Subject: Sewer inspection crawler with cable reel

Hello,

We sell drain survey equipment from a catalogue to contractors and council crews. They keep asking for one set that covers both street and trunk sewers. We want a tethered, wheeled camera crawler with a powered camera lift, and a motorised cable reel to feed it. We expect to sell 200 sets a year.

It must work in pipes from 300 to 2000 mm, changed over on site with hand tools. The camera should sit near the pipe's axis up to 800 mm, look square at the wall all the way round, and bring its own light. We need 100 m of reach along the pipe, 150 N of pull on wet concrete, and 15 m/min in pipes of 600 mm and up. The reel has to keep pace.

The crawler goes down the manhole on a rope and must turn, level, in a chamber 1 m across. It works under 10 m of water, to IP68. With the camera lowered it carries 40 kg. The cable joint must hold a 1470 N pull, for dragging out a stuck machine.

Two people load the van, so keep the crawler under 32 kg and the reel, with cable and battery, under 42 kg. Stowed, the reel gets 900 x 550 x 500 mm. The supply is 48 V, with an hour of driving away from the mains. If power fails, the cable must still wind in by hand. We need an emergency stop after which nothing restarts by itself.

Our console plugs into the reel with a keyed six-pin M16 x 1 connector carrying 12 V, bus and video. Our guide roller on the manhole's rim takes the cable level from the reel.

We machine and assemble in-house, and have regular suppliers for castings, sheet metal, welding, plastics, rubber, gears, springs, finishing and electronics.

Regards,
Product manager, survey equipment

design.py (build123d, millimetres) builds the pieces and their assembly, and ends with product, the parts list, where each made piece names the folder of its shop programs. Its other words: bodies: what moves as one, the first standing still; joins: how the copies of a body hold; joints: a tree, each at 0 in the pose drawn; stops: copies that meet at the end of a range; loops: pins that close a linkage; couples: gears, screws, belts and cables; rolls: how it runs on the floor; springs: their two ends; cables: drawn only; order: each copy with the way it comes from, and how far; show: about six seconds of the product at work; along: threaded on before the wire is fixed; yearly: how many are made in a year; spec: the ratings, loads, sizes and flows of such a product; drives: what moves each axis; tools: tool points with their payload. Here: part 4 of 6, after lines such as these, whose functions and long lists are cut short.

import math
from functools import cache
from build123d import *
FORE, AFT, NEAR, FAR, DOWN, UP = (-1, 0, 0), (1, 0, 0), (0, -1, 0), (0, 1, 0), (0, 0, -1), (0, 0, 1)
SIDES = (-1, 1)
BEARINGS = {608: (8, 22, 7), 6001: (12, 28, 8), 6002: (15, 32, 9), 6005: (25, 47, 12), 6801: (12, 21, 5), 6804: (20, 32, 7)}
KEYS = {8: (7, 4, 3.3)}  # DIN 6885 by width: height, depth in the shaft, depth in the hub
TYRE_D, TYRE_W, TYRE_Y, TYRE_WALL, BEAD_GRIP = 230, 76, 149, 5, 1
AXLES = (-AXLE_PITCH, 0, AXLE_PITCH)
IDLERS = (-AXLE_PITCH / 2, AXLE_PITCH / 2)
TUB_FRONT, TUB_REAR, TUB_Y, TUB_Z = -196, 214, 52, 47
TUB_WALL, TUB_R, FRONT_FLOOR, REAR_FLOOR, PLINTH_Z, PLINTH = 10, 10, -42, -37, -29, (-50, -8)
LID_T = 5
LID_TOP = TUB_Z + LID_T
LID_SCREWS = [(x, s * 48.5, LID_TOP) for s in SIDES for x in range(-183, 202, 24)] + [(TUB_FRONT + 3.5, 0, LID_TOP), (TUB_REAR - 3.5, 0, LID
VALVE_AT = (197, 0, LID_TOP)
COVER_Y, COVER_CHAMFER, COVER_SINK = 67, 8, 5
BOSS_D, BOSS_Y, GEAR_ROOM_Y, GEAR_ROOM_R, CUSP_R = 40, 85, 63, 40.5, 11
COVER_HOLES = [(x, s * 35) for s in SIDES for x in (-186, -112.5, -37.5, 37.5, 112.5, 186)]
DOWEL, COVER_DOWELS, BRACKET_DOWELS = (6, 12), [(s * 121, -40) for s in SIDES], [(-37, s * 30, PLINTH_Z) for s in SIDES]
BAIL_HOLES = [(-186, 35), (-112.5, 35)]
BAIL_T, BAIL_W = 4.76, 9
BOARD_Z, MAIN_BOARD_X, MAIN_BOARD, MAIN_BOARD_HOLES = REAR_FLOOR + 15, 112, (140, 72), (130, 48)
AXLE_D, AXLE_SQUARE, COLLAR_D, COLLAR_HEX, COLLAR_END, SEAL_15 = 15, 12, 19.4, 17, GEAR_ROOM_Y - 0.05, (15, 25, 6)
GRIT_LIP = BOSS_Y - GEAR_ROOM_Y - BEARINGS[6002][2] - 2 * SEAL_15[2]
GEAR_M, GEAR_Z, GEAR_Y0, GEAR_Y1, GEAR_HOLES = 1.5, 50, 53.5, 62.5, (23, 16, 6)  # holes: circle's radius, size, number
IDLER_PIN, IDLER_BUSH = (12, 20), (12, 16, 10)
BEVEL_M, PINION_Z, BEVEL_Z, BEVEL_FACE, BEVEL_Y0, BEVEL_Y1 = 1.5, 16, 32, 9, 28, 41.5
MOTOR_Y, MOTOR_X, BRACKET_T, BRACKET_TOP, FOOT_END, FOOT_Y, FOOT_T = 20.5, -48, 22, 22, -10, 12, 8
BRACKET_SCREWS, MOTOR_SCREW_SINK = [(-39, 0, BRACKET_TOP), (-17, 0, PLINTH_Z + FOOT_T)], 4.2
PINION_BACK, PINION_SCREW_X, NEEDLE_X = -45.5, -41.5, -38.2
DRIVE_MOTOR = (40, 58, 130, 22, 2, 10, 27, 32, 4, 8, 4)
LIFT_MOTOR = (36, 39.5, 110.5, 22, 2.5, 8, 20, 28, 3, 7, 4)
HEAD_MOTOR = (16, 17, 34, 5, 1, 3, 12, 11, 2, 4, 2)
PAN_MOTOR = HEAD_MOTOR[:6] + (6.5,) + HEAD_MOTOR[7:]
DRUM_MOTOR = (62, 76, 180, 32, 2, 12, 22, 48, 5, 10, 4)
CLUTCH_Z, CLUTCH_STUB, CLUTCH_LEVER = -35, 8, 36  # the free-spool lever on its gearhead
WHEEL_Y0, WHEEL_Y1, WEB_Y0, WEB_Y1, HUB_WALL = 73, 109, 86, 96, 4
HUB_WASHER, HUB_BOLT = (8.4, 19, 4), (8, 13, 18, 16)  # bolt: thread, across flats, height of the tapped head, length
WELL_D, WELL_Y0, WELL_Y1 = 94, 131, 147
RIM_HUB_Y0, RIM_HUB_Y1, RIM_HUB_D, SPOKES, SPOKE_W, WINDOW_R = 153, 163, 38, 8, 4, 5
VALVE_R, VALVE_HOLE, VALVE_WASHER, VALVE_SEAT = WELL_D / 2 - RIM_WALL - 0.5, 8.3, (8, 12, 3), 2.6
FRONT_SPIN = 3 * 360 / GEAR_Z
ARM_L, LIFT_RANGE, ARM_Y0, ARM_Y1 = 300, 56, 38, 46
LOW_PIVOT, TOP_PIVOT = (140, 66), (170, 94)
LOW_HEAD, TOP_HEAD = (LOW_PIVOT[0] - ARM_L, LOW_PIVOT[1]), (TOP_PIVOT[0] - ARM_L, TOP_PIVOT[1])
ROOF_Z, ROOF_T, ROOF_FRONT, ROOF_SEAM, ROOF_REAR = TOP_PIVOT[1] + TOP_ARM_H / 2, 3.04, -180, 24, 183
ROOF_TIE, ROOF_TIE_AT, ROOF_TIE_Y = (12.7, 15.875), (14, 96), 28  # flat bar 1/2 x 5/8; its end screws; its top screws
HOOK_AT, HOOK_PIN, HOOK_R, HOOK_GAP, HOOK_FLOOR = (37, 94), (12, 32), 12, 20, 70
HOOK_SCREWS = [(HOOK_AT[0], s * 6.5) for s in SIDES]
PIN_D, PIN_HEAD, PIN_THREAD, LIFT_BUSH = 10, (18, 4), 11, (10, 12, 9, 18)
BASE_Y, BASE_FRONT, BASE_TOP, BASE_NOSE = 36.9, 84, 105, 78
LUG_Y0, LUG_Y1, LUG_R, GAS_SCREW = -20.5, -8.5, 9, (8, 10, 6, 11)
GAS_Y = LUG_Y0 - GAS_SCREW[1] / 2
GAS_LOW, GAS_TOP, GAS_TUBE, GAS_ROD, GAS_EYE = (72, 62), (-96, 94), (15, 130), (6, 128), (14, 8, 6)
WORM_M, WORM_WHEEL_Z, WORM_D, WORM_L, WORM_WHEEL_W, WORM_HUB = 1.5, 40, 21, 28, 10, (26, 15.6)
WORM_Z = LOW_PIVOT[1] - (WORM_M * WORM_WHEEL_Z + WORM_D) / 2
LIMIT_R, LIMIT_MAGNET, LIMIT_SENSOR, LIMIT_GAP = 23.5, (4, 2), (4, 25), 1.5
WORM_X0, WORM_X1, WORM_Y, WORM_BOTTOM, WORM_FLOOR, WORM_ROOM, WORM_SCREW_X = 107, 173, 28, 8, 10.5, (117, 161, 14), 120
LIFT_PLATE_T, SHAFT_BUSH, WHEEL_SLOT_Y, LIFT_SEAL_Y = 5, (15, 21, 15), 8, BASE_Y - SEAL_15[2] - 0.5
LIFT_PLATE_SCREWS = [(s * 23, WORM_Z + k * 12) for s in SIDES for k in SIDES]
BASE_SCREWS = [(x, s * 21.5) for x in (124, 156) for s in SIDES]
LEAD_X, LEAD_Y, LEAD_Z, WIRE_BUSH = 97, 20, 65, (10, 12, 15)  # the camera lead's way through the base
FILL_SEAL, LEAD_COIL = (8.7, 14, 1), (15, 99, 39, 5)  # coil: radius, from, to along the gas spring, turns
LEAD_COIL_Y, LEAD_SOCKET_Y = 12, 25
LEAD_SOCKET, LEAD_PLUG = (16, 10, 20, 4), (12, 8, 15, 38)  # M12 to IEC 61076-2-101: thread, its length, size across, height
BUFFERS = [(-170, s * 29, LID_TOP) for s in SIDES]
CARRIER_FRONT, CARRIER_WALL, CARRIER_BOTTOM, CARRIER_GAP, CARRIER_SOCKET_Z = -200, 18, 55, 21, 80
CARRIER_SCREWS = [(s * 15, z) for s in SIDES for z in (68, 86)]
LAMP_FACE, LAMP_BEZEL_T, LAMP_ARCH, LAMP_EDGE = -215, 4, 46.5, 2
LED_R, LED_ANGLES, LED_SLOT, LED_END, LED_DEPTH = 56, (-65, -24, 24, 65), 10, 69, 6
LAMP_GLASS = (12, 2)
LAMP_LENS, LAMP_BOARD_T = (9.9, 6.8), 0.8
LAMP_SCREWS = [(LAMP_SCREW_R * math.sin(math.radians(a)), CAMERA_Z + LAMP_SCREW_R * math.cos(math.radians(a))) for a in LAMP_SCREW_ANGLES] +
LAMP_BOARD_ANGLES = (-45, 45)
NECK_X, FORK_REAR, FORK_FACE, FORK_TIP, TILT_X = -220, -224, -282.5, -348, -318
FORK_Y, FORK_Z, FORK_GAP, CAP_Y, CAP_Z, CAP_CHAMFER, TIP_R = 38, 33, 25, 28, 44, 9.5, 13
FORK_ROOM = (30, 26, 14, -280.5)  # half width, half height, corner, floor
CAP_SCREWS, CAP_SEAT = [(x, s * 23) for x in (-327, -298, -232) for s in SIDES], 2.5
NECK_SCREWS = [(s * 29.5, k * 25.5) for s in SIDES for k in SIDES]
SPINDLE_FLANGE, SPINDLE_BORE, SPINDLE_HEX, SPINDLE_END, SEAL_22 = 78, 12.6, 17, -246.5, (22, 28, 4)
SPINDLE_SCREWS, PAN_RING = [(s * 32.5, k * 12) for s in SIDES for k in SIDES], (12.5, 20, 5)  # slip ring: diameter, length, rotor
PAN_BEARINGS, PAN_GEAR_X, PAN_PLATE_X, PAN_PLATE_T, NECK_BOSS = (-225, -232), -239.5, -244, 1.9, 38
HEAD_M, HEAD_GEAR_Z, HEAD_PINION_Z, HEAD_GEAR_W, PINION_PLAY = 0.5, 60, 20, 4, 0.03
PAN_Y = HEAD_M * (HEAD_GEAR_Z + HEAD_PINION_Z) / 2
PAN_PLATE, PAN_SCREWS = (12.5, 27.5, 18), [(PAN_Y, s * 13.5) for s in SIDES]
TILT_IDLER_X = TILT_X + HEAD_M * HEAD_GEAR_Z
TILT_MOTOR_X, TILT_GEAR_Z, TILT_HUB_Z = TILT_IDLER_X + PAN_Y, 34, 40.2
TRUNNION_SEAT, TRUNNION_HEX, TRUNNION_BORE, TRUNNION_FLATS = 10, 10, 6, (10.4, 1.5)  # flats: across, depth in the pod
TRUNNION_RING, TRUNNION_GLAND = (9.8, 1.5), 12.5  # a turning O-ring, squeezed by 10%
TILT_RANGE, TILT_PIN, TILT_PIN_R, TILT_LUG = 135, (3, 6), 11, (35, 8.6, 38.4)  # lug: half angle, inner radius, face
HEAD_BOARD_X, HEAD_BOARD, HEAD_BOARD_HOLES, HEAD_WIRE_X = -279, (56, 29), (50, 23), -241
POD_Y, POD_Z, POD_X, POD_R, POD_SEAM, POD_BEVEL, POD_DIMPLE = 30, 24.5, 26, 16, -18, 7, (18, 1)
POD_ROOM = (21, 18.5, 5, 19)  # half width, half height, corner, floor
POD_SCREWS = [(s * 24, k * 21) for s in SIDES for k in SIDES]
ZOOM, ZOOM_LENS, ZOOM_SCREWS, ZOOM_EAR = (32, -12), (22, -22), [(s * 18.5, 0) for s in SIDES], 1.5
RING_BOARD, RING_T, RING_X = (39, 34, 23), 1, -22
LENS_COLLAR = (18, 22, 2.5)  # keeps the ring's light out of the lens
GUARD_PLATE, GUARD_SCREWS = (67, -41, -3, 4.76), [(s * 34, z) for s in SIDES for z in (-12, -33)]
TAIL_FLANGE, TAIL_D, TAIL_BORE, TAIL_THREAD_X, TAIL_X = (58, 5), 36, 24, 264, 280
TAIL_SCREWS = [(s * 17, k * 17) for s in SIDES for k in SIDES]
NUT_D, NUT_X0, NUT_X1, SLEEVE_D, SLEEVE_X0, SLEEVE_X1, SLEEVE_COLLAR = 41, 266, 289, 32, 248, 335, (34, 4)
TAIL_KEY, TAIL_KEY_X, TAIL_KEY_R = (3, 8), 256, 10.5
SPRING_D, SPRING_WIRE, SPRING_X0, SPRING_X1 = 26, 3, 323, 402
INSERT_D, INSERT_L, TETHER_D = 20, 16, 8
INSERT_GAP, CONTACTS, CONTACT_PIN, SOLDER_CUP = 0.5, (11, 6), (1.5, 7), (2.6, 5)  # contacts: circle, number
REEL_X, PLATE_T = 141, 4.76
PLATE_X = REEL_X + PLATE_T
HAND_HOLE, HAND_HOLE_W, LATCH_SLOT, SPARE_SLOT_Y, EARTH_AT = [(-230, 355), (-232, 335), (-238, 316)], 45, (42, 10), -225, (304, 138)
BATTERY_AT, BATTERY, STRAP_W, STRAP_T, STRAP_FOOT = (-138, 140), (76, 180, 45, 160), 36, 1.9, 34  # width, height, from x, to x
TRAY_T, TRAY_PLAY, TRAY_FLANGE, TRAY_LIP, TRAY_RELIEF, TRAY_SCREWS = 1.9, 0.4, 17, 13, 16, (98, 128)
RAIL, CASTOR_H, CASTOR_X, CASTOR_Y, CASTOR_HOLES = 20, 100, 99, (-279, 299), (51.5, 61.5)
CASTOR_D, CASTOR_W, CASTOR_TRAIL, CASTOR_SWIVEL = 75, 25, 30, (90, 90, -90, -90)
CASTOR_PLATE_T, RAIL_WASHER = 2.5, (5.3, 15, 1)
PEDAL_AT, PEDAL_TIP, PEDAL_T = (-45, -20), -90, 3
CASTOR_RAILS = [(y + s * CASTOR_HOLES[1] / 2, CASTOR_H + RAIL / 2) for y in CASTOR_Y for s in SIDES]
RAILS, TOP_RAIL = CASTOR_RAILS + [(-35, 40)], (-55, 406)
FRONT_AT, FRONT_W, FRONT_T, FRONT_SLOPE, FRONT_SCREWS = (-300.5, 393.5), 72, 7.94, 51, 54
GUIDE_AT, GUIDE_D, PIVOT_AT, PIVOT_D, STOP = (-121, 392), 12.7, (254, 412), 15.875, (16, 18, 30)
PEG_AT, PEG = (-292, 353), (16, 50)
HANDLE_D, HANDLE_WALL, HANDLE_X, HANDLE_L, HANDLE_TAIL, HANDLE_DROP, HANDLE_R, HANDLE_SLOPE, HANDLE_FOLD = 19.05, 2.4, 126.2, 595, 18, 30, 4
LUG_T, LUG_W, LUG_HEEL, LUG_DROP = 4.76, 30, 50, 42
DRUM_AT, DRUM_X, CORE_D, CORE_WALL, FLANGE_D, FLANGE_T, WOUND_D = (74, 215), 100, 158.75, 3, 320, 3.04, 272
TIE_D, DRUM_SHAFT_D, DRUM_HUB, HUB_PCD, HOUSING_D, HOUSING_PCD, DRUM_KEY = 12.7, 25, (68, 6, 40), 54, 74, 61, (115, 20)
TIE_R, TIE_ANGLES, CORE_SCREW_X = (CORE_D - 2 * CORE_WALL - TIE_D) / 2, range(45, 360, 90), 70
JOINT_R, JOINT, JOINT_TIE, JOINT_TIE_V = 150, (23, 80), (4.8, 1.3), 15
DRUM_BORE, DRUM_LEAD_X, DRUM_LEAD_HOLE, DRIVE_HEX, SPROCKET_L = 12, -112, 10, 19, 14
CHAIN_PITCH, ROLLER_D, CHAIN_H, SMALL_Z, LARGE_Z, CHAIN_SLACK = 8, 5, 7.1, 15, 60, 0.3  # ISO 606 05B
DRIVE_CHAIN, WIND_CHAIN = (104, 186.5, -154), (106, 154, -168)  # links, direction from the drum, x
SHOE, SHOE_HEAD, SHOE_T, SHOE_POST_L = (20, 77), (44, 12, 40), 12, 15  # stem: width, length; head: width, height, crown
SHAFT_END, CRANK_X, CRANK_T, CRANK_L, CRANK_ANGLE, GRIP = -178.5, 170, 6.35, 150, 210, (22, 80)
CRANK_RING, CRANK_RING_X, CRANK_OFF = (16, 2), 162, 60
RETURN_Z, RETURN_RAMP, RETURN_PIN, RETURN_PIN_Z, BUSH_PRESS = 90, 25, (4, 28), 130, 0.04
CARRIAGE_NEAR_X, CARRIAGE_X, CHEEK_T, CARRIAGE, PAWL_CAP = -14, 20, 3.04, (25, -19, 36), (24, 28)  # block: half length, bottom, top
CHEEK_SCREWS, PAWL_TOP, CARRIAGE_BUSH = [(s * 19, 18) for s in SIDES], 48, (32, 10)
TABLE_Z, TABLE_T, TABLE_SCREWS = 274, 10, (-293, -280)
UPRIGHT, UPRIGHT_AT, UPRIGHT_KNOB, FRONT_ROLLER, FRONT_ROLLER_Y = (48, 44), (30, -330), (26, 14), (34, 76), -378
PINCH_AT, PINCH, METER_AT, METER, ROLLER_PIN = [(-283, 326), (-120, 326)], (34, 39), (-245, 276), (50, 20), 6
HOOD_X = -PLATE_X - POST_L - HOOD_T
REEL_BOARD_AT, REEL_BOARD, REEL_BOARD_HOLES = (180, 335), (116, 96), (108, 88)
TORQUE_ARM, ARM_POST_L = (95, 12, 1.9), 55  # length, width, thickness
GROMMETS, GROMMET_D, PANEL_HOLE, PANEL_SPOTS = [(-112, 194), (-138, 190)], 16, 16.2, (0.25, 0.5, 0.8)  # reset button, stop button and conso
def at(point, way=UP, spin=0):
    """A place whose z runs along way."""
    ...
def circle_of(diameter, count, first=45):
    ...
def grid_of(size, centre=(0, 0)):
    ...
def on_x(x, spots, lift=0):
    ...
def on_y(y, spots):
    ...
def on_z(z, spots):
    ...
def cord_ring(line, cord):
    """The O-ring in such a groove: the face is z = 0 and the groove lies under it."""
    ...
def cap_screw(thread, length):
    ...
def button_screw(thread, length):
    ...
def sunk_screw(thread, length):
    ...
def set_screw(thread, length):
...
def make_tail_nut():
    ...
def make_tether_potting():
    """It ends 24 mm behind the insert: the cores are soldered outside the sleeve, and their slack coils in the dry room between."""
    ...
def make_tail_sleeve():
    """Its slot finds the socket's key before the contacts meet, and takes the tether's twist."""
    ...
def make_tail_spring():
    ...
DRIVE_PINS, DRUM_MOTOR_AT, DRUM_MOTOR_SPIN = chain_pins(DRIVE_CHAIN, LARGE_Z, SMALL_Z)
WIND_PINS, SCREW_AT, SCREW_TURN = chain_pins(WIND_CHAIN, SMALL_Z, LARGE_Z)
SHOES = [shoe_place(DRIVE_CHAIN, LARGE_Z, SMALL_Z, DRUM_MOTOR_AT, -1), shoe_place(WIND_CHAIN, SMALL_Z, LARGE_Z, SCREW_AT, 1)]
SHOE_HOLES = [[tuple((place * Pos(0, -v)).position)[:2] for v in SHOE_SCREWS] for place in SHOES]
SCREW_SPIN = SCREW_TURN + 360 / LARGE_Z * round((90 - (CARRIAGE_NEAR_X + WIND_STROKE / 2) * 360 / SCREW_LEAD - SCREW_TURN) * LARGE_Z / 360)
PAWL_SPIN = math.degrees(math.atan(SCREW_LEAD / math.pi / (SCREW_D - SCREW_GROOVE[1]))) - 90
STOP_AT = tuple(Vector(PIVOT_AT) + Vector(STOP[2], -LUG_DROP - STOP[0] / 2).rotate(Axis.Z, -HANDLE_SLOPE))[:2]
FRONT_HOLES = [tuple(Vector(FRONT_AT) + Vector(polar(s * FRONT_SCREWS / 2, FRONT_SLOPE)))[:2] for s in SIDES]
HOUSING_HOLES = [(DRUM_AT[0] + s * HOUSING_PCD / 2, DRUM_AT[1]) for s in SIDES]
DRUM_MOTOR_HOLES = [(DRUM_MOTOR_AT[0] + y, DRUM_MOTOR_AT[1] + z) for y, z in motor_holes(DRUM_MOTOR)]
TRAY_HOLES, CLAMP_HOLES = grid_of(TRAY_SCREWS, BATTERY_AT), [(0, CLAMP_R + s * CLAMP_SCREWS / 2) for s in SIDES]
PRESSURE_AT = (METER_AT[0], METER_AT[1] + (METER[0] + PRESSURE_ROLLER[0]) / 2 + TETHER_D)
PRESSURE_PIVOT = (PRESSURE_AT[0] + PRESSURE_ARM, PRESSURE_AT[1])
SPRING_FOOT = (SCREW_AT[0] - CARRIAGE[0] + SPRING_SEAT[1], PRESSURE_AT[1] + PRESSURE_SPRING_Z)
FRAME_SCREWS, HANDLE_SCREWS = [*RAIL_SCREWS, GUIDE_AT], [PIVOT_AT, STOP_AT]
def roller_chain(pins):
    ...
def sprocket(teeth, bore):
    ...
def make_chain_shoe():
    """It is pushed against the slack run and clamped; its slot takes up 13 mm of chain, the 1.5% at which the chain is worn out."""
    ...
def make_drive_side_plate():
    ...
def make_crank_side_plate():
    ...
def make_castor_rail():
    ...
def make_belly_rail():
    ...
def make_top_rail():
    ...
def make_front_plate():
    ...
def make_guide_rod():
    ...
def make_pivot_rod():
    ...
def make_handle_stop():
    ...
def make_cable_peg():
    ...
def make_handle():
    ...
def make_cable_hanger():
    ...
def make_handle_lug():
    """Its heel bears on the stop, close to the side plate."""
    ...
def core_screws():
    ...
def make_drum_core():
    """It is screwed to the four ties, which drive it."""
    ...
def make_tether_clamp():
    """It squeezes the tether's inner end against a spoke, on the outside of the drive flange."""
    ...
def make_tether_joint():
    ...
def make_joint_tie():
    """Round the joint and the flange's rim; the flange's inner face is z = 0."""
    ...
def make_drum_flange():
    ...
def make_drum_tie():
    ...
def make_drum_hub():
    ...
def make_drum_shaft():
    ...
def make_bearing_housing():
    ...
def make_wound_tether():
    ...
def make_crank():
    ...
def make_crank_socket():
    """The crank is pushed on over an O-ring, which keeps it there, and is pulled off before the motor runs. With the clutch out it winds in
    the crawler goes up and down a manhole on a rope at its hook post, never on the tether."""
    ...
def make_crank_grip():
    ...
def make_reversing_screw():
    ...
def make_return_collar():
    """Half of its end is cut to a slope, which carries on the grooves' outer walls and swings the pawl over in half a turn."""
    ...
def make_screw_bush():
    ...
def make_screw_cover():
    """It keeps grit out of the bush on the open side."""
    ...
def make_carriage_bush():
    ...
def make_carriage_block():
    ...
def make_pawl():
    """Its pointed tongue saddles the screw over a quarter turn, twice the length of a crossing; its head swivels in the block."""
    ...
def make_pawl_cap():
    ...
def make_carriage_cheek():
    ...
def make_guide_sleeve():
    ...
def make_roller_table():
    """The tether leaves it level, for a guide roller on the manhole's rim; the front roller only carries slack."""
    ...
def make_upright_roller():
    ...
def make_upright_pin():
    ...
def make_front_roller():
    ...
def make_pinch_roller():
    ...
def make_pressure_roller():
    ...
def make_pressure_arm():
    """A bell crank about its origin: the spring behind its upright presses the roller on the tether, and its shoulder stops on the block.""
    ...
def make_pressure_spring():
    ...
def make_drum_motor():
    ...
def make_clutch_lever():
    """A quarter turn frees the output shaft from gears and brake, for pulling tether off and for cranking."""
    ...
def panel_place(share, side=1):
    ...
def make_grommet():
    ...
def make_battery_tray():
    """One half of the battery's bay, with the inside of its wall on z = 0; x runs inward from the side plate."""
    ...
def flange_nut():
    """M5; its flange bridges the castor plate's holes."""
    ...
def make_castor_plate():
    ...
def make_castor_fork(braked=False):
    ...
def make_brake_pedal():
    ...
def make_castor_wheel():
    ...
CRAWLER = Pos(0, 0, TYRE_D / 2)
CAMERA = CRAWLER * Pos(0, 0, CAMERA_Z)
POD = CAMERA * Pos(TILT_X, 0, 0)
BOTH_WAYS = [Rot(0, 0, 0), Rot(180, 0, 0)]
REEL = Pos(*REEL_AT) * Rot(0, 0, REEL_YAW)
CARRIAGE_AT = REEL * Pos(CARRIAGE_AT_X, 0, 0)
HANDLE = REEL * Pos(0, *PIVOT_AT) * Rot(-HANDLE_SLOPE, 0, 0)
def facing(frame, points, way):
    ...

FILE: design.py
def left_and_right(y, spots, way=1):
    """On both sides of the crawler, looking outward (1) or inward (-1)."""
    return [place for s in SIDES for place in facing(CRAWLER, on_y(s * y, spots), (0, s * way, 0))]


def both_ends(frame, x, spots, way=1):
    """The same for the reel."""
    return [place for s in SIDES for place in facing(frame, on_x(s * x, spots), (s * way, 0, 0))]


def across(x, spot=(0, 0), spin=0, frame=REEL):
    return frame * at((x, *spot), AFT, spin)


def raised(places, *heights):
    return [place * Pos(0, 0, z) for place in places for z in heights]


WHEELS = [CRAWLER * at((x, 0, 0), (0, s, 0), FRONT_SPIN * (x < 0)) for s in SIDES for x in AXLES]
MIDDLES, CORNERS = WHEELS[1::3], [WHEELS[k] for k in (0, 2, 3, 5)]
IDLER_PLACES = [place * Rot(0, 0, 180 / GEAR_Z) for place in left_and_right(0, [(x, 0) for x in IDLERS])]
DRIVE_MOTORS = [across(MOTOR_X, (s * MOTOR_Y, 0), frame=CRAWLER) for s in SIDES]
PINIONS = [across(0, (s * MOTOR_Y, 0), 90, CRAWLER) for s in SIDES]
TYRE_VALVES = [place * valve_place() for place in CORNERS]
WORM, LIFT_SHAFT = across(0, (0, WORM_Z), 90, CRAWLER), CRAWLER * at((LOW_PIVOT[0], 0, LOW_PIVOT[1]), FAR)
WORM_BEARINGS, LIFT_MOTOR_X = raised([WORM], WORM_X0, WORM_X1 - 10), WORM_X0 - LIFT_PLATE_T
ARMS = [CRAWLER * Pos(0, s * (ARM_Y0 + ARM_Y1) / 2, 0) for s in SIDES]
PIVOTS = [TOP_PIVOT, TOP_HEAD, LOW_HEAD]
GAS_SLOPE = math.degrees(math.atan2(GAS_TOP[1] - GAS_LOW[1], GAS_LOW[0] - GAS_TOP[0]))
GAS_SPRING = CRAWLER * Pos(GAS_TOP[0], GAS_Y, GAS_TOP[1]) * Rot(0, GAS_SLOPE, 0)
LEAD_SOCKETS = [CRAWLER * at((BASE_FRONT, LEAD_SOCKET_Y, LEAD_Z), FORE), CRAWLER * at((CARRIER_FRONT + CARRIER_WALL, 0, CARRIER_SOCKET_Z), AFT)]
LEAD_PLUGS, LIMITS = raised(LEAD_SOCKETS, LEAD_SOCKET[3]), CRAWLER * at((LOW_PIVOT[0], -WORM_WHEEL_W / 2 - LIMIT_GAP, LOW_PIVOT[1] - LIMIT_R), NEAR)
LAMP, TAIL, PAN = CRAWLER * at((LAMP_FACE, 0, 0), FORE, 180), across(0, frame=CRAWLER), CAMERA * at((0, 0, 0), FORE)
PAN_MOTOR_X, PAN_SPIN = PAN_PLATE_X - PAN_PLATE_T, 180 / HEAD_PINION_Z
TRUNNIONS, HEAD_BOARD_SPOTS = [POD * way for way in BOTH_WAYS], grid_of(HEAD_BOARD_HOLES, (HEAD_BOARD_X, 0))[::3]

MAIN_BOARD_SPOTS, REEL_BOARD_SPOTS = grid_of(MAIN_BOARD_HOLES, (MAIN_BOARD_X, 0)), grid_of(REEL_BOARD_HOLES, REEL_BOARD_AT)
DRUM, DRUM_ENDS, SCREW = across(0, DRUM_AT), both_ends(REEL, 0, [DRUM_AT]), across(0, SCREW_AT, SCREW_SPIN)
MOTOR_SPROCKET, CRANK = across(DRIVE_CHAIN[2], DRUM_MOTOR_AT, DRUM_MOTOR_SPIN), across(CRANK_X, DRUM_AT, CRANK_ANGLE)
BLOCK, CHEEK_X = CARRIAGE_AT * Pos(0, *SCREW_AT), CARRIAGE_X + CHEEK_T
UPRIGHTS = [CARRIAGE_AT * Pos(s * UPRIGHT_AT[0], UPRIGHT_AT[1], TABLE_Z + TABLE_T) for s in SIDES]
FRONT_ROLLER_AT = (FRONT_ROLLER_Y, TABLE_Z + TABLE_T / 2)
LEVEL_ROLLERS = [across(0, spot, frame=CARRIAGE_AT) for spot in (FRONT_ROLLER_AT, METER_AT, *PINCH_AT)]
ENCODER_FACE, SCREW_ENDS, SLIP_RING_X = CARRIAGE_AT * at((CHEEK_X, *METER_AT), FORE), [SCREW * way for way in BOTH_WAYS[::-1]], -PLATE_X - ARM_POST_L
ROCKER, ROCKER_END = (across(0, spot, frame=CARRIAGE_AT) for spot in (PRESSURE_PIVOT, PRESSURE_AT))
ROCKER_SPRING, DRUM_MOTOR_FACE = CARRIAGE_AT * at((0, *SPRING_FOOT), NEAR), REEL * at((-REEL_X, *DRUM_MOTOR_AT), FORE)
CLUTCH, CORE_SCREWS = DRUM_MOTOR_FACE * at((-DRUM_MOTOR[0] / 2, 0, CLUTCH_Z), FORE), [DRUM * place for place in core_screws()]
TRAYS = [REEL * Plane((REEL_X, BATTERY_AT[0] + s * (BATTERY[0] / 2 + TRAY_PLAY), BATTERY_AT[1]), x_dir=FORE, z_dir=(0, -s, 0)).location for s in SIDES]
DRIVE_FLANGE, SHOE_X = DRUM_ENDS[0] * Pos(0, 0, DRUM_X), (-PLATE_X, -PLATE_X - SHOE_POST_L - RAIL_WASHER[2])
TETHER_JOINT = DRIVE_FLANGE * at((-JOINT_R, 0, FLANGE_T + JOINT[0] / 2), FAR)
SHOE_POSTS, SHOE_BOLTS = facing(REEL, on_x(-PLATE_X, SHOE_HOLES[1]), FORE), [place for x, spots in zip(SHOE_X, SHOE_HOLES) for place in facing(REEL, on_x(x - SHOE_T, spots), FORE)]
RESET_BUTTON, STOP_BUTTON, CONSOLE = (across(HOOD_X) * panel_place(share) for share in PANEL_SPOTS)
CASTORS = [REEL * Pos(s * CASTOR_X, y, CASTOR_H) for y in CASTOR_Y for s in SIDES]
FORKS = [place * Rot(0, 0, swivel) for place, swivel in zip(CASTORS, CASTOR_SWIVEL)]
CASTOR_WHEELS = [place * at((-CASTOR_TRAIL, 0, CASTOR_D / 2 - CASTOR_H), FAR) for place in FORKS]
PEDALS = [place * at((PEDAL_AT[0], 0, PEDAL_AT[1]), NEAR) for place in FORKS[2:]]
CASTOR_BOLTS = [place * Pos(x, y, 0) for place in CASTORS for x, y in grid_of(CASTOR_HOLES)]

if __name__ == "__main__":
    cover, cover_ring, cap, cap_ring = make_gear_cover(), cord_ring(cover_line, 2), make_fork_cap(), cord_ring(cap_line, 1.5)
    corner_axle, middle_axle, axle_gear, idler_gear = make_corner_axle(), make_middle_axle(), make_axle_gear(), make_idler_gear()
    bevel_pinion, bevel_wheel, extender, rim, large_tyre = make_bevel_pinion(), make_bevel_wheel(), make_hub_extender(), make_rim(), make_large_tyre()
    middle_hub, middle_tyre, inner_hub, inner_tyre = make_middle_hub(), make_middle_tyre(), make_inner_hub(), make_inner_tyre()
    lower_arm, upper_arm, lift_pin, buffer, trunnion, head_pinion = make_lower_arm(), make_upper_arm(), make_lift_pin(), make_buffer(), make_trunnion(), make_head_pinion()
    castor_rail, handle_stop, handle_lug, housing, pinch_roller = make_castor_rail(), make_handle_stop(), make_handle_lug(), make_bearing_housing(), make_pinch_roller()
    flange, tie, drum_hub, cheek, upright_roller = make_drum_flange(), make_drum_tie(), make_drum_hub(), make_carriage_cheek(), make_upright_roller()
    upright_pin, castor_plate, castor_fork, castor_wheel = make_upright_pin(), make_castor_plate(), make_castor_fork(), make_castor_wheel()
    tyre_valve, lamp_lens, return_collar, screw_bush, carriage_bush = make_tyre_valve(), make_lamp_lens(), make_return_collar(), make_screw_bush(), make_carriage_bush()
    braked_fork, brake_pedal, grommet, battery_tray = make_castor_fork(braked=True), make_brake_pedal(), make_grommet(), make_battery_tray()
    lead_socket, lead_plug, chain_shoe, joint_tie = make_lead_socket(), make_lead_plug(), make_chain_shoe(), make_joint_tie()
    assembly = Compound(children=[
        CRAWLER * make_body_tub(),  # Body tub-1
        CRAWLER * make_body_lid(),  # Body lid-1
        CRAWLER * Pos(0, 0, TUB_Z) * cord_ring(lid_line, 2),  # Lid O-ring-1
        *[place * button_screw(3, 10) for place in facing(CRAWLER, LID_SCREWS, UP)],  # Lid screw
        CRAWLER * at((LEAD_X, LEAD_Y, TUB_Z), DOWN) * wire_bush(LID_T),  # Lid wire bush-1
        CRAWLER * Pos(VALVE_AT) * sleeve(*FILL_SEAL),  # Fill valve seal-1
        CRAWLER * Pos(VALVE_AT) * Pos(0, 0, FILL_SEAL[2]) * make_fill_valve(),  # Fill valve-1
        *[place * buffer for place in facing(CRAWLER, BUFFERS, DOWN)],  # Head buffer
        CRAWLER * make_hook_post(),  # Hook post-1
        CRAWLER * at((HOOK_AT[0], -HOOK_PIN[1] / 2, HOOK_AT[1]), FAR) * dowel(*HOOK_PIN),  # Hook pin-1
        CRAWLER * Pos(0, 0, LID_TOP) * cord_ring(post_line, 1.5),  # Post O-ring-1
        *[place * sunk_screw(5, 16) for place in facing(CRAWLER, on_z(TUB_Z, HOOK_SCREWS), DOWN)],  # Post screw
        *[place * dowel(*DOWEL) for place in left_and_right(TUB_Y - DOWEL[1] / 2, COVER_DOWELS)],  # Cover dowel
        *[CRAWLER * Rot(0, 0, turn) * cover for turn in (180, 0)],  # Gear cover
        *[place * cover_ring for place in left_and_right(TUB_Y, [(0, 0)], -1)],  # Cover O-ring
        *[place * cap_screw(4, 16) for place in left_and_right(COVER_Y - COVER_SINK, [p for p in COVER_HOLES if p not in BAIL_HOLES])],  # Cover screw
        CRAWLER * at((0, -COVER_Y, 0), NEAR) * make_left_bail(),  # Left bail-1
        CRAWLER * at((0, COVER_Y, 0), FAR, 180) * make_right_bail(),  # Right bail-1
        *[place * sunk_screw(4, 25) for place in left_and_right(COVER_Y + BAIL_T, BAIL_HOLES)],  # Bail screw
        CRAWLER * Pos(MAIN_BOARD_X, 0, BOARD_Z) * make_main_board(),  # Main board-1
        *[place * standoff(3, 5.5, BOARD_Z - REAR_FLOOR, 6) for place in facing(CRAWLER, on_z(REAR_FLOOR, MAIN_BOARD_SPOTS), UP)],  # Main board post
        *[place * cap_screw(3, 6) for place in facing(CRAWLER, on_z(BOARD_Z + 1.6, MAIN_BOARD_SPOTS), UP)],  # Main board screw

        CRAWLER * make_motor_bracket(),  # Motor bracket-1
        *[CRAWLER * Pos(x, y, z - DOWEL[1] / 2) * dowel(*DOWEL) for x, y, z in BRACKET_DOWELS],  # Bracket dowel
        CRAWLER * Pos(BRACKET_SCREWS[0]) * cap_screw(5, 60),  # Bracket bolt-1
        CRAWLER * Pos(BRACKET_SCREWS[1]) * cap_screw(5, 16),  # Bracket screw-1
        *[place * needle_cup() for place in raised(PINIONS, NEEDLE_X)],  # Pinion bearing
        *[place * needle_cage() for place in raised(PINIONS, NEEDLE_X)],  # Pinion bearing cage
        *[place * motor_case(DRIVE_MOTOR) for place in DRIVE_MOTORS],  # Drive motor
        *[place * motor_shaft(DRIVE_MOTOR) for place in raised(PINIONS, MOTOR_X)],  # Drive motor shaft
        *[place * Pos(u, v, BRACKET_T - MOTOR_SCREW_SINK) * cap_screw(4, 25) for place in DRIVE_MOTORS for u, v in motor_holes(DRIVE_MOTOR)],  # Drive motor screw
        *[place * bevel_pinion for place in PINIONS],  # Bevel pinion
        *[place * at((9, 0, PINION_SCREW_X), AFT) * set_screw(4, 5) for place in PINIONS],  # Pinion set screw
        *[place * bevel_wheel for place in left_and_right(MOTOR_Y, [(0, 0)], -1)],  # Bevel wheel
        *[place * circlip(12) for place in raised(MIDDLES, BEVEL_Y0 - 1)],  # Bevel circlip
        *[place * middle_axle for place in MIDDLES],  # Middle axle
        *[place * corner_axle for place in CORNERS],  # Corner axle
        *[place * outer_ring(6002) for place in raised(WHEELS, TUB_Y - BEARINGS[6002][2])],  # Tub bearing
        *[place * inner_ring(6002) for place in raised(WHEELS, TUB_Y - BEARINGS[6002][2])],  # Tub bearing ring
        *[place * outer_ring(6002) for place in raised(WHEELS, GEAR_ROOM_Y)],  # Cover bearing
        *[place * inner_ring(6002) for place in raised(WHEELS, GEAR_ROOM_Y)],  # Cover bearing ring
        *[place * lip_seal(*SEAL_15) for place in raised(WHEELS, BOSS_Y - GRIT_LIP - SEAL_15[2])],  # Outer axle seal
        *[place * BOTH_WAYS[1] * lip_seal(*SEAL_15) for place in raised(WHEELS, BOSS_Y - GRIT_LIP - SEAL_15[2])],  # Inner axle seal
        *[place * axle_gear for place in WHEELS],  # Axle gear
        *[place * idler_gear for place in IDLER_PLACES],  # Idler gear
        *[place * sleeve(IDLER_BUSH[0] + 0.05, *IDLER_BUSH[1:]) for place in raised(IDLER_PLACES, TUB_Y + 0.5)],  # Idler bush
        *[place * dowel(*IDLER_PIN) for place in raised(IDLER_PLACES, GEAR_ROOM_Y - 0.2 - IDLER_PIN[1])],  # Idler pin

        *[place * middle_hub for place in MIDDLES],  # Middle hub
        *[place * middle_tyre for place in MIDDLES],  # Middle tyre
        *[place * sleeve(8.4, 24, 2) for place in raised(MIDDLES, WEB_Y1)],  # Middle wheel washer
        *[place * button_screw(8, 16) for place in raised(MIDDLES, WEB_Y1 + 2)],  # Middle wheel bolt
        *[place * inner_hub for place in CORNERS],  # Inner hub
        *[place * inner_tyre for place in CORNERS],  # Inner tyre
        *[place * sleeve(*HUB_WASHER) for place in raised(CORNERS, WHEEL_Y1)],  # Hub washer
        *[place * standoff(*HUB_BOLT) for place in raised(CORNERS, WHEEL_Y1 + HUB_WASHER[2])],  # Hub bolt
        *[place * extender for place in CORNERS],  # Hub extender
        *[place * rim for place in CORNERS],  # Rim
        *[place * large_tyre for place in raised(CORNERS, TYRE_Y)],  # Large tyre
        *[place * tyre_valve for place in raised(TYRE_VALVES, VALVE_SEAT)],  # Tyre valve
        *[place * sleeve(*VALVE_WASHER) for place in raised(TYRE_VALVES, -0.1)],  # Valve washer
        *[place * hex_piece(13, 4, 8) for place in raised(TYRE_VALVES, VALVE_R - WELL_D / 2 - 4)],  # Valve nut
        *[place * sleeve(9, 28, 3) for place in raised(CORNERS, RIM_HUB_Y1)],  # Rim washer
        *[place * cap_screw(8, 45) for place in raised(CORNERS, RIM_HUB_Y1 + 3)],  # Rim bolt

        CRAWLER * make_lift_base(),  # Lift base-1
        CRAWLER * Pos(0, 0, LID_TOP) * cord_ring(base_line, 2),  # Base O-ring-1
        *[place * cap_screw(5, 50) for place in facing(CRAWLER, on_z(WORM_BOTTOM, BASE_SCREWS), DOWN)],  # Base screw
        CRAWLER * make_worm_bracket(),  # Worm bracket-1
        CRAWLER * make_lift_motor_plate(),  # Lift motor plate-1
        *[place * cap_screw(3, 10) for place in facing(CRAWLER, on_x(LIFT_MOTOR_X, LIFT_PLATE_SCREWS), FORE)],  # Lift plate screw
        WORM * Pos(0, 0, LIFT_MOTOR_X) * motor_case(LIFT_MOTOR),  # Lift motor-1
        WORM * Pos(0, 0, LIFT_MOTOR_X) * motor_shaft(LIFT_MOTOR),  # Lift motor shaft-1
        *[WORM * Pos(u, v, WORM_X0) * sunk_screw(3, 10) for u, v in motor_holes(LIFT_MOTOR)],  # Lift motor screw
        WORM * make_worm(),  # Worm-1
        WORM * at((8, 0, WORM_SCREW_X), AFT) * set_screw(4, 5),  # Worm set screw-1
        WORM_BEARINGS[0] * outer_ring(6001),  # Front worm bearing-1
        WORM_BEARINGS[0] * inner_ring(6001),  # Front worm bearing ring-1
        WORM_BEARINGS[1] * outer_ring(608),  # Rear worm bearing-1
        WORM_BEARINGS[1] * inner_ring(608),  # Rear worm bearing ring-1
        LIFT_SHAFT * make_lift_shaft(),  # Lift shaft-1
        LIFT_SHAFT * make_worm_wheel(),  # Worm wheel-1
        *[LIFT_SHAFT * Pos(u, v, -WORM_WHEEL_W / 2) * dowel(*LIMIT_MAGNET) for u, v in limit_spots()],  # Limit magnet
        LIMITS * dowel(*LIMIT_SENSOR),  # Limit sensor-1
        *[place * sleeve(AXLE_D + 0.05, *SHAFT_BUSH[1:]) for place in left_and_right(WHEEL_SLOT_Y, [LOW_PIVOT])],  # Lift shaft bush
        *[place * lip_seal(*SEAL_15) for place in left_and_right(LIFT_SEAL_Y, [LOW_PIVOT], -1)],  # Inner lift seal
        *[place * lip_seal(*SEAL_15) for place in left_and_right(LIFT_SEAL_Y, [LOW_PIVOT])],  # Outer lift seal
        *[place * lower_arm for place in ARMS],  # Lower arm
        *[place * sleeve(6.4, 18, 1.6) for place in left_and_right(ARM_Y1, [LOW_PIVOT])],  # Arm washer
        *[place * button_screw(6, 12) for place in left_and_right(ARM_Y1 + 1.6, [LOW_PIVOT])],  # Arm screw
        *[place * upper_arm for place in ARMS],  # Upper arm
        *[place * flanged_bush(*LIFT_BUSH) for place in left_and_right(ARM_Y0, PIVOTS, -1)],  # Arm bush
        *[place * lift_pin for place in left_and_right(BASE_Y, PIVOTS)],  # Lift pin
        CRAWLER * Pos(0, 0, ROOF_Z) * make_front_roof(),  # Front roof-1
        CRAWLER * Pos(0, 0, ROOF_Z) * make_rear_roof(),  # Rear roof-1
        *[place * button_screw(3, 8) for place in facing(CRAWLER, on_z(ROOF_Z + ROOF_T, roof_screws(True) + roof_screws(False)), UP)],  # Roof screw
        CRAWLER * make_roof_tie(),  # Roof tie-1
        CRAWLER * at((GAS_TOP[0], 0, GAS_TOP[1]), FAR) * make_spring_pin(),  # Spring pin-1
        *[place * button_screw(4, 16) for place in left_and_right(ARM_Y1, [GAS_TOP, ROOF_TIE_AT])],  # Cross pin screw
        *[Pos(0, GAS_Y, 0) * place * circlip(8) for place in left_and_right(GAS_EYE[2] / 2 + 0.2, [GAS_TOP])],  # Spring pin circlip
        GAS_SPRING * make_gas_spring_tube(),  # Gas spring tube-1
        CRAWLER * Pos(GAS_LOW[0], GAS_Y, GAS_LOW[1]) * Rot(0, GAS_SLOPE + 180, 0) * make_gas_spring_rod(),  # Gas spring rod-1
        CRAWLER * at((GAS_LOW[0], LUG_Y0, GAS_LOW[1]), NEAR) * shoulder_screw(*GAS_SCREW),  # Gas spring screw-1
        *[place * lead_socket for place in LEAD_SOCKETS],  # Lead socket
        *[place * lead_plug for place in LEAD_PLUGS],  # Lead plug

        CRAWLER * make_head_carrier(),  # Head carrier-1
        LAMP * Pos(0, 0, LAMP_FACE - CARRIER_FRONT) * cord_ring(channel_line, 1.5),  # Carrier O-ring-1
        *[place * cap_screw(4, 20) for place in facing(CRAWLER, on_x(CARRIER_FRONT + CARRIER_WALL - 4, CARRIER_SCREWS), AFT)],  # Carrier screw
        CRAWLER * make_lamp_housing(),  # Lamp housing-1
        CRAWLER * make_head_joint(),  # Head joint-1
        LAMP * Pos(0, 0, -LED_DEPTH) * make_lamp_board(),  # Lamp board-1
        *[LAMP * Pos(u, v, LAMP_BOARD_T - LED_DEPTH) * cap_screw(2, 5) for u, v in on_led_arc(LAMP_BOARD_ANGLES)],  # Lamp board screw
        LAMP * cord_ring(led_line, 1.5),  # Lamp O-ring-1
        CRAWLER * make_lamp_bezel(),  # Lamp bezel-1
        *[LAMP * Pos(u, v, LAMP_BOARD_T - LED_DEPTH) * lamp_lens for u, v in on_led_arc(LED_ANGLES)],  # Lamp lens
        *[LAMP * Pos(u, v, LAMP_BEZEL_T - LAMP_GLASS[1]) * sleeve(0, *LAMP_GLASS) for u, v in on_led_arc(LED_ANGLES)],  # Lamp glass
        *[LAMP * Pos(u, v, LAMP_BEZEL_T - 2.5) * cap_screw(2.5, 6) for u, v in LAMP_SCREWS],  # Lamp bezel screw
        LAMP * cord_ring(spindle_line, 1.5),  # Spindle O-ring-1
        PAN * make_camera_spindle(),  # Camera spindle-1
        *[place * cap_screw(3, 12) for place in facing(CAMERA, on_x(CARRIER_FRONT - 6.5, SPINDLE_SCREWS), AFT)],  # Spindle screw
        PAN * Pos(0, 0, -PAN_GEAR_X) * make_pan_gear(),  # Pan gear-1
        PAN * Pos(0, 0, HEAD_GEAR_W - PAN_GEAR_X) * circlip(16),  # Pan circlip-1
        PAN * Pos(0, 0, -SPINDLE_END - PAN_RING[1]) * slip_ring_stator(*PAN_RING),  # Pan slip ring-1
        PAN * Pos(0, 0, -SPINDLE_END - PAN_RING[1]) * slip_ring_rotor(*PAN_RING[1:], 4),  # Pan slip ring rotor-1
        *[place * outer_ring(6804) for place in facing(CAMERA, [(x, 0, 0) for x in PAN_BEARINGS], FORE)],  # Pan bearing
        *[place * inner_ring(6804) for place in facing(CAMERA, [(x, 0, 0) for x in PAN_BEARINGS], FORE)],  # Pan bearing ring
        across(NECK_X - 0.8 - SEAL_22[2], frame=CAMERA) * lip_seal(*SEAL_22),  # Pan seal-1
        CAMERA * make_camera_neck(),  # Camera neck-1
        across(FORK_REAR, frame=CAMERA) * cord_ring(neck_line, 1.5),  # Neck O-ring-1
        *[place * cap_screw(2.5, 6) for place in facing(CAMERA, on_x(NECK_X - 2.5, NECK_SCREWS), AFT)],  # Neck screw
        across(PAN_MOTOR_X, frame=CAMERA) * make_pan_motor_plate(),  # Pan motor plate-1
        *[place * cap_screw(2.5, 6) for place in facing(CAMERA, on_x(PAN_MOTOR_X, PAN_SCREWS), FORE)],  # Pan plate screw
        across(PAN_MOTOR_X, (PAN_Y, 0), frame=CAMERA) * motor_case(PAN_MOTOR),  # Pan motor-1
        across(PAN_MOTOR_X, (PAN_Y, 0), PAN_SPIN, CAMERA) * motor_shaft(PAN_MOTOR),  # Pan motor shaft-1
        *[across(PAN_PLATE_X, (PAN_Y + y, z), frame=CAMERA) * sunk_screw(2, 5) for y, z in motor_holes(PAN_MOTOR)],  # Pan motor screw
        across(PAN_GEAR_X - HEAD_GEAR_W, (PAN_Y, 0), PAN_SPIN, CAMERA) * head_pinion,  # Head pinion-1
        CAMERA * Pos(TILT_MOTOR_X, 0, TILT_GEAR_Z) * head_pinion,  # Head pinion-2
        CAMERA * make_camera_fork(),  # Camera fork-1
        CAMERA * Pos(TILT_MOTOR_X, 0, FORK_ROOM[1]) * motor_case(HEAD_MOTOR),  # Tilt motor-1
        CAMERA * Pos(TILT_MOTOR_X, 0, FORK_ROOM[1]) * motor_shaft(HEAD_MOTOR),  # Tilt motor shaft-1
        *[CAMERA * Pos(TILT_MOTOR_X + x, y, FORK_Z - 4) * cap_screw(2, 6) for x, y in motor_holes(HEAD_MOTOR)],  # Tilt motor screw
        CAMERA * Pos(TILT_IDLER_X, 0, FORK_Z - 5) * dowel(4, 10),  # Tilt idler pin-1
        CAMERA * Pos(TILT_IDLER_X, 0, TILT_GEAR_Z) * Rot(0, 0, 180 / HEAD_GEAR_Z) * make_tilt_idler(),  # Tilt idler-1
        CAMERA * at((HEAD_WIRE_X, 0, -FORK_Z), DOWN) * wire_bush(FORK_Z - FORK_ROOM[1]),  # Fork wire bush-1
        CAMERA * at((HEAD_BOARD_X, 0, -FORK_Z - 0.3), DOWN) * make_head_board(),  # Head board-1
        *[place * sleeve(2.2, 5, 0.3) for place in facing(CAMERA, on_z(-FORK_Z, HEAD_BOARD_SPOTS), DOWN)],  # Head board washer
        *[place * cap_screw(2, 5) for place in facing(CAMERA, on_z(-FORK_Z - 1.3, HEAD_BOARD_SPOTS), DOWN)],  # Head board screw
        *[CAMERA * way * cap for way in BOTH_WAYS],  # Fork cap
        *[CAMERA * way * at((0, 0, FORK_Z), DOWN) * cap_ring for way in BOTH_WAYS],  # Cap O-ring
        *[CAMERA * way * Pos(x, y, FORK_Z + CAP_SEAT) * cap_screw(2.5, 6) for way in BOTH_WAYS for x, y in CAP_SCREWS],  # Cap screw
        *[place * outer_ring(6801) for place in raised(TRUNNIONS, FORK_Z - BEARINGS[6801][2])],  # Tilt bearing
        *[place * inner_ring(6801) for place in raised(TRUNNIONS, FORK_Z - BEARINGS[6801][2])],  # Tilt bearing ring
        *[place * trunnion for place in TRUNNIONS],  # Trunnion
        *[place * o_ring(*TRUNNION_RING) for place in raised(TRUNNIONS, FORK_GAP + 1.3)],  # Trunnion O-ring
        TRUNNIONS[1] * Pos(0, 0, POD_ROOM[1] - 0.5) * sleeve(5, TRUNNION_BORE - 0.04, 20),  # Trunnion sleeve-1
        POD * Pos(0, 0, TILT_GEAR_Z) * make_tilt_gear(),  # Tilt gear-1
        POD * Pos(TILT_PIN_R, 0, TILT_GEAR_Z) * dowel(*TILT_PIN),  # Tilt stop pin-1
        POD * make_camera_pod(),  # Camera pod-1
        POD * make_zoom_module(),  # Zoom module-1
        POD * at((ZOOM_LENS[1], 0, 0), FORE) * sleeve(*LENS_COLLAR),  # Lens collar-1
        *[place * cap_screw(2, 5) for place in facing(POD, on_x(POD_ROOM[3] - ZOOM_EAR, ZOOM_SCREWS), FORE)],  # Zoom screw
        POD * at((RING_X + RING_T, 0, 0), FORE) * make_ring_board(),  # Ring board-1
        POD * at((POD_SEAM, 0, 0), FORE) * cord_ring(pod_line, 1.5),  # Pod O-ring-1
        POD * make_pod_bezel(),  # Pod bezel-1
        POD * make_pod_glass(),  # Pod glass-1

        *[place * cap_screw(2, 6) for place in facing(POD, on_x(POD_SEAM - 1.5, POD_SCREWS), FORE)],  # Pod screw

        CRAWLER * make_guard(),  # Guard-1
        across(TUB_FRONT - GUARD_PLATE[3], frame=CRAWLER) * make_guard_plate(),  # Guard plate-1
        *[place * cap_screw(4, 10) for place in facing(CRAWLER, on_x(TUB_FRONT - GUARD_PLATE[3], GUARD_SCREWS), FORE)],  # Guard screw
        TAIL * make_tail_socket(),  # Tail socket-1
        TAIL * at((0, -TAIL_KEY_R, TAIL_KEY_X), NEAR) * dowel(*TAIL_KEY),  # Tail key-1
        TAIL * Pos(0, 0, TUB_REAR) * cord_ring(tail_line, 2),  # Tail O-ring-1
        *[TAIL * Pos(u, v, TUB_REAR + TAIL_FLANGE[1]) * cap_screw(4, 10) for u, v in TAIL_SCREWS],  # Tail screw
        TAIL * Pos(0, 0, SLEEVE_X0 - INSERT_GAP - INSERT_L) * make_socket_insert(),  # Socket insert-1
        TAIL * Pos(0, 0, SLEEVE_X0) * make_plug_insert(),  # Plug insert-1
        TAIL * make_tail_sleeve(),  # Tail sleeve-1
        TAIL * make_tether_potting(),  # Tether potting-1
        TAIL * Pos(0, 0, TAIL_X - 7) * o_ring(TAIL_BORE - 2.3, 1.5),  # Plug O-ring-1
        TAIL * make_tail_nut(),  # Tail nut-1
        TAIL * Pos(0, 0, SPRING_X0) * make_tail_spring(),  # Tail spring-1

        across(-PLATE_X) * make_drive_side_plate(),  # Drive side plate-1
        across(REEL_X) * make_crank_side_plate(),  # Crank side plate-1
        *[REEL * Pos(0, *spot) * castor_rail for spot in CASTOR_RAILS],  # Castor rail
        REEL * Pos(0, *RAILS[-1]) * make_belly_rail(),  # Belly rail-1
        REEL * Pos(0, *TOP_RAIL) * make_top_rail(),  # Top rail-1
        REEL * Pos(0, *FRONT_AT) * Rot(FRONT_SLOPE, 0, 0) * make_front_plate(),  # Front plate-1
        across(0, GUIDE_AT) * make_guide_rod(),  # Guide rod-1
        across(0, PIVOT_AT) * make_pivot_rod(),  # Pivot rod-1
        *[place * handle_stop for place in both_ends(REEL, REEL_X, [STOP_AT], -1)],  # Handle stop
        *[place * sunk_screw(5, 16) for place in both_ends(REEL, PLATE_X, FRAME_SCREWS + HOUSING_HOLES)],  # Frame screw
        *[place * sunk_screw(6, 16) for place in both_ends(REEL, PLATE_X, HANDLE_SCREWS)],  # Handle screw
        *[place * button_screw(4, 12) for place in both_ends(REEL, PLATE_X, FRONT_HOLES)],  # Front plate screw
        across(PLATE_X, EARTH_AT) * button_screw(4, 6),  # Earth screw-1
        REEL * at((-PLATE_X, *PEG_AT), FORE) * make_cable_peg(),  # Cable peg-1
        across(-REEL_X, PEG_AT) * button_screw(5, 16),  # Peg screw-1
        HANDLE * make_handle(),  # Handle-1
        HANDLE * make_cable_hanger(),  # Cable hanger-1
        *[across(x, frame=HANDLE) * handle_lug for x in (-HANDLE_X - HANDLE_D / 2 - LUG_T, HANDLE_X + HANDLE_D / 2)],  # Handle lug
        *[place * castor_plate for place in CASTORS[:2]],  # Front castor plate
        *[place * castor_fork for place in FORKS[:2]],  # Front castor fork
        *[place * castor_wheel for place in CASTOR_WHEELS[:2]],  # Front castor wheel
        *[place * castor_plate for place in CASTORS[2:]],  # Rear castor plate
        *[place * braked_fork for place in FORKS[2:]],  # Rear castor fork
        *[place * castor_wheel for place in CASTOR_WHEELS[2:]],  # Rear castor wheel
        *[place * brake_pedal for place in FORKS[2:]],  # Brake pedal
        *[place * sleeve(*RAIL_WASHER) for place in raised(CASTOR_BOLTS, RAIL)],  # Rail washer
        *[place * cap_screw(5, 30) for place in raised(CASTOR_BOLTS, RAIL + RAIL_WASHER[2])],  # Castor bolt
        *[place * BOTH_WAYS[1] * flange_nut() for place in raised(CASTOR_BOLTS, -CASTOR_PLATE_T)],  # Castor nut

        *[place * housing for place in DRUM_ENDS],  # Bearing housing
        *[place * outer_ring(6005) for place in raised(DRUM_ENDS, REEL_X - BEARINGS[6005][2])],  # Drum bearing
        *[place * inner_ring(6005) for place in raised(DRUM_ENDS, REEL_X - BEARINGS[6005][2])],  # Drum bearing ring
        DRUM * make_drum_shaft(),  # Drum shaft-1
        *[DRUM * Pos(DRUM_SHAFT_D / 2 - KEYS[8][1], 0, s * DRUM_KEY[0]) * parallel_key(8, DRUM_KEY[1]) for s in SIDES],  # Drum key
        *[place * drum_hub for place in DRUM_ENDS],  # Drum hub
        *[place * flange for place in raised(DRUM_ENDS, DRUM_X)],  # Drum flange
        *[place * Pos(u, v, DRUM_X + FLANGE_T) * button_screw(5, 8) for place in DRUM_ENDS for u, v in circle_of(HUB_PCD, 4)],  # Drum hub screw
        *[DRUM * Rot(0, 0, angle) * Pos(TIE_R, 0) * tie for angle in TIE_ANGLES],  # Drum tie
        *[place * Pos(u, v, DRUM_X + FLANGE_T) * button_screw(6, 16) for place in DRUM_ENDS for u, v in circle_of(2 * TIE_R, 4)],  # Drum tie screw
        DRUM * make_drum_core(),  # Drum core-1
        *[place * sunk_screw(3, 10) for place in raised(CORE_SCREWS, -0.05)],  # Core screw
        DRIVE_FLANGE * Pos(0, 0, FLANGE_T) * make_tether_clamp(),  # Tether clamp-1
        *[place * sunk_screw(4, 12) for place in facing(DRIVE_FLANGE, on_z(0, CLAMP_HOLES), DOWN)],  # Clamp screw
        TETHER_JOINT * make_tether_joint(),  # Tether joint-1
        *[DRIVE_FLANGE * Pos(-JOINT_R, s * JOINT_TIE_V) * Rot(0, 0, 180) * joint_tie for s in SIDES],  # Joint tie
        DRUM * make_wound_tether(),  # Wound tether-1
        CRANK * make_crank(),  # Crank-1
        DRUM * make_crank_socket(),  # Crank socket-1
        DRUM * at((0, DRUM_HUB[2] / 2, DRUM_LEAD_X), FAR) * wire_bush(FORK_Z - FORK_ROOM[1]),  # Hub wire bush-1
        DRUM * Pos(0, 0, CRANK_RING_X) * o_ring(*CRANK_RING),  # Crank O-ring-1
        CRANK * Pos(CRANK_L, 0, CRANK_T) * make_crank_grip(),  # Crank grip-1
        CRANK * Pos(CRANK_L, 0, -4) * hex_piece(13, 4, 8),  # Grip nut-1
        *[place * sprocket(LARGE_Z, DRIVE_HEX) for place in (DRUM * Pos(0, 0, DRIVE_CHAIN[2]), SCREW * Pos(0, 0, WIND_CHAIN[2]))],  # Large sprocket
        DRUM * Pos(0, 0, WIND_CHAIN[2]) * sprocket(SMALL_Z, DRIVE_HEX),  # Small sprocket-1
        *[place * circlip(17) for place in raised([DRUM, SCREW], WIND_CHAIN[2] - SPROCKET_L / 2 - 1.1)],  # Sprocket circlip
        MOTOR_SPROCKET * sprocket(SMALL_Z, DRUM_MOTOR[5]),  # Motor sprocket-1
        MOTOR_SPROCKET * at((13, 0, 4.3), AFT) * set_screw(4, 8),  # Sprocket set screw-1
        DRUM * Pos(0, 0, DRIVE_CHAIN[2]) * roller_chain(DRIVE_PINS),  # Drive chain-1
        DRUM * Pos(0, 0, WIND_CHAIN[2]) * roller_chain(WIND_PINS),  # Wind chain-1
        *[across(x - SHOE_T) * place * chain_shoe for x, place in zip(SHOE_X, SHOES)],  # Chain shoe
        *[place * standoff(5, 8, SHOE_POST_L, 6) for place in SHOE_POSTS],  # Shoe post
        *[place * sleeve(*RAIL_WASHER) for place in raised(SHOE_POSTS, SHOE_POST_L)],  # Shoe post washer
        *[place * sleeve(*RAIL_WASHER) for place in SHOE_BOLTS],  # Shoe washer
        *[place * button_screw(5, 20) for place in raised(SHOE_BOLTS, RAIL_WASHER[2])],  # Shoe screw
        DRUM_MOTOR_FACE * make_drum_motor(),  # Drum motor-1
        CLUTCH * make_clutch_lever(),  # Clutch lever-1
        DRUM_MOTOR_FACE * Rot(0, 0, -DRUM_MOTOR_SPIN) * motor_shaft(DRUM_MOTOR),  # Drum motor shaft-1
        *[place * sunk_screw(5, 12) for place in facing(REEL, on_x(-PLATE_X, DRUM_MOTOR_HOLES), FORE)],  # Drum motor screw

        SCREW * make_reversing_screw(),  # Reversing screw-1
        *[place * return_collar for place in SCREW_ENDS],  # Return collar
        *[place * at((-RETURN_PIN[1] / 2, 0, RETURN_PIN_Z), AFT) * dowel(*RETURN_PIN) for place in SCREW_ENDS],  # Collar pin
        *[place * screw_bush for place in both_ends(REEL, REEL_X, [SCREW_AT], -1)],  # Screw bush
        across(PLATE_X, SCREW_AT) * make_screw_cover(),  # Screw cover-1
        BLOCK * make_carriage_block(),  # Carriage block-1
        *[place * carriage_bush for place in both_ends(BLOCK, CARRIAGE_X, [(0, 0)], -1)],  # Carriage bush
        BLOCK * Rot(0, 0, PAWL_SPIN) * make_pawl(),  # Pawl-1
        BLOCK * make_pawl_cap(),  # Pawl cap-1
        *[across(x, frame=CARRIAGE_AT) * cheek for x in (-CHEEK_X, CARRIAGE_X)],  # Carriage cheek
        *[place * button_screw(4, 10) for place in both_ends(BLOCK, CHEEK_X, CHEEK_SCREWS)],  # Cheek screw
        across(0, GUIDE_AT, frame=CARRIAGE_AT) * make_guide_sleeve(),  # Guide sleeve-1
        CARRIAGE_AT * make_roller_table(),  # Roller table-1
        *[place * button_screw(5, 16) for place in both_ends(CARRIAGE_AT, CHEEK_X, [(y, FRONT_ROLLER_AT[1]) for y in TABLE_SCREWS])],  # Table screw
        *[place * upright_roller for place in raised(UPRIGHTS, UPRIGHT[1] / 2 + 0.5)],  # Upright roller
        *[place * upright_pin for place in UPRIGHTS],  # Upright pin
        LEVEL_ROLLERS[0] * make_front_roller(),  # Front roller-1
        LEVEL_ROLLERS[0] * Pos(0, 0, -45) * dowel(ROLLER_PIN, 90),  # Front roller pin-1
        *[place * pinch_roller for place in LEVEL_ROLLERS[2:]],  # Pinch roller
        *[place * dowel(ROLLER_PIN, 50) for place in raised(LEVEL_ROLLERS[2:], -25)],  # Pinch roller pin
        CARRIAGE_AT * Pos(0, *PRESSURE_PIVOT) * make_pressure_arm(),  # Pressure arm-1
        ROCKER * Pos(0, 0, -25) * dowel(ROLLER_PIN, 50),  # Pressure arm pin-1
        ROCKER_END * make_pressure_roller(),  # Pressure roller-1
        ROCKER_END * Pos(0, 0, -17.5) * dowel(ROLLER_PIN, 35),  # Pressure roller pin-1
        ROCKER_SPRING * make_pressure_spring(),  # Pressure spring-1
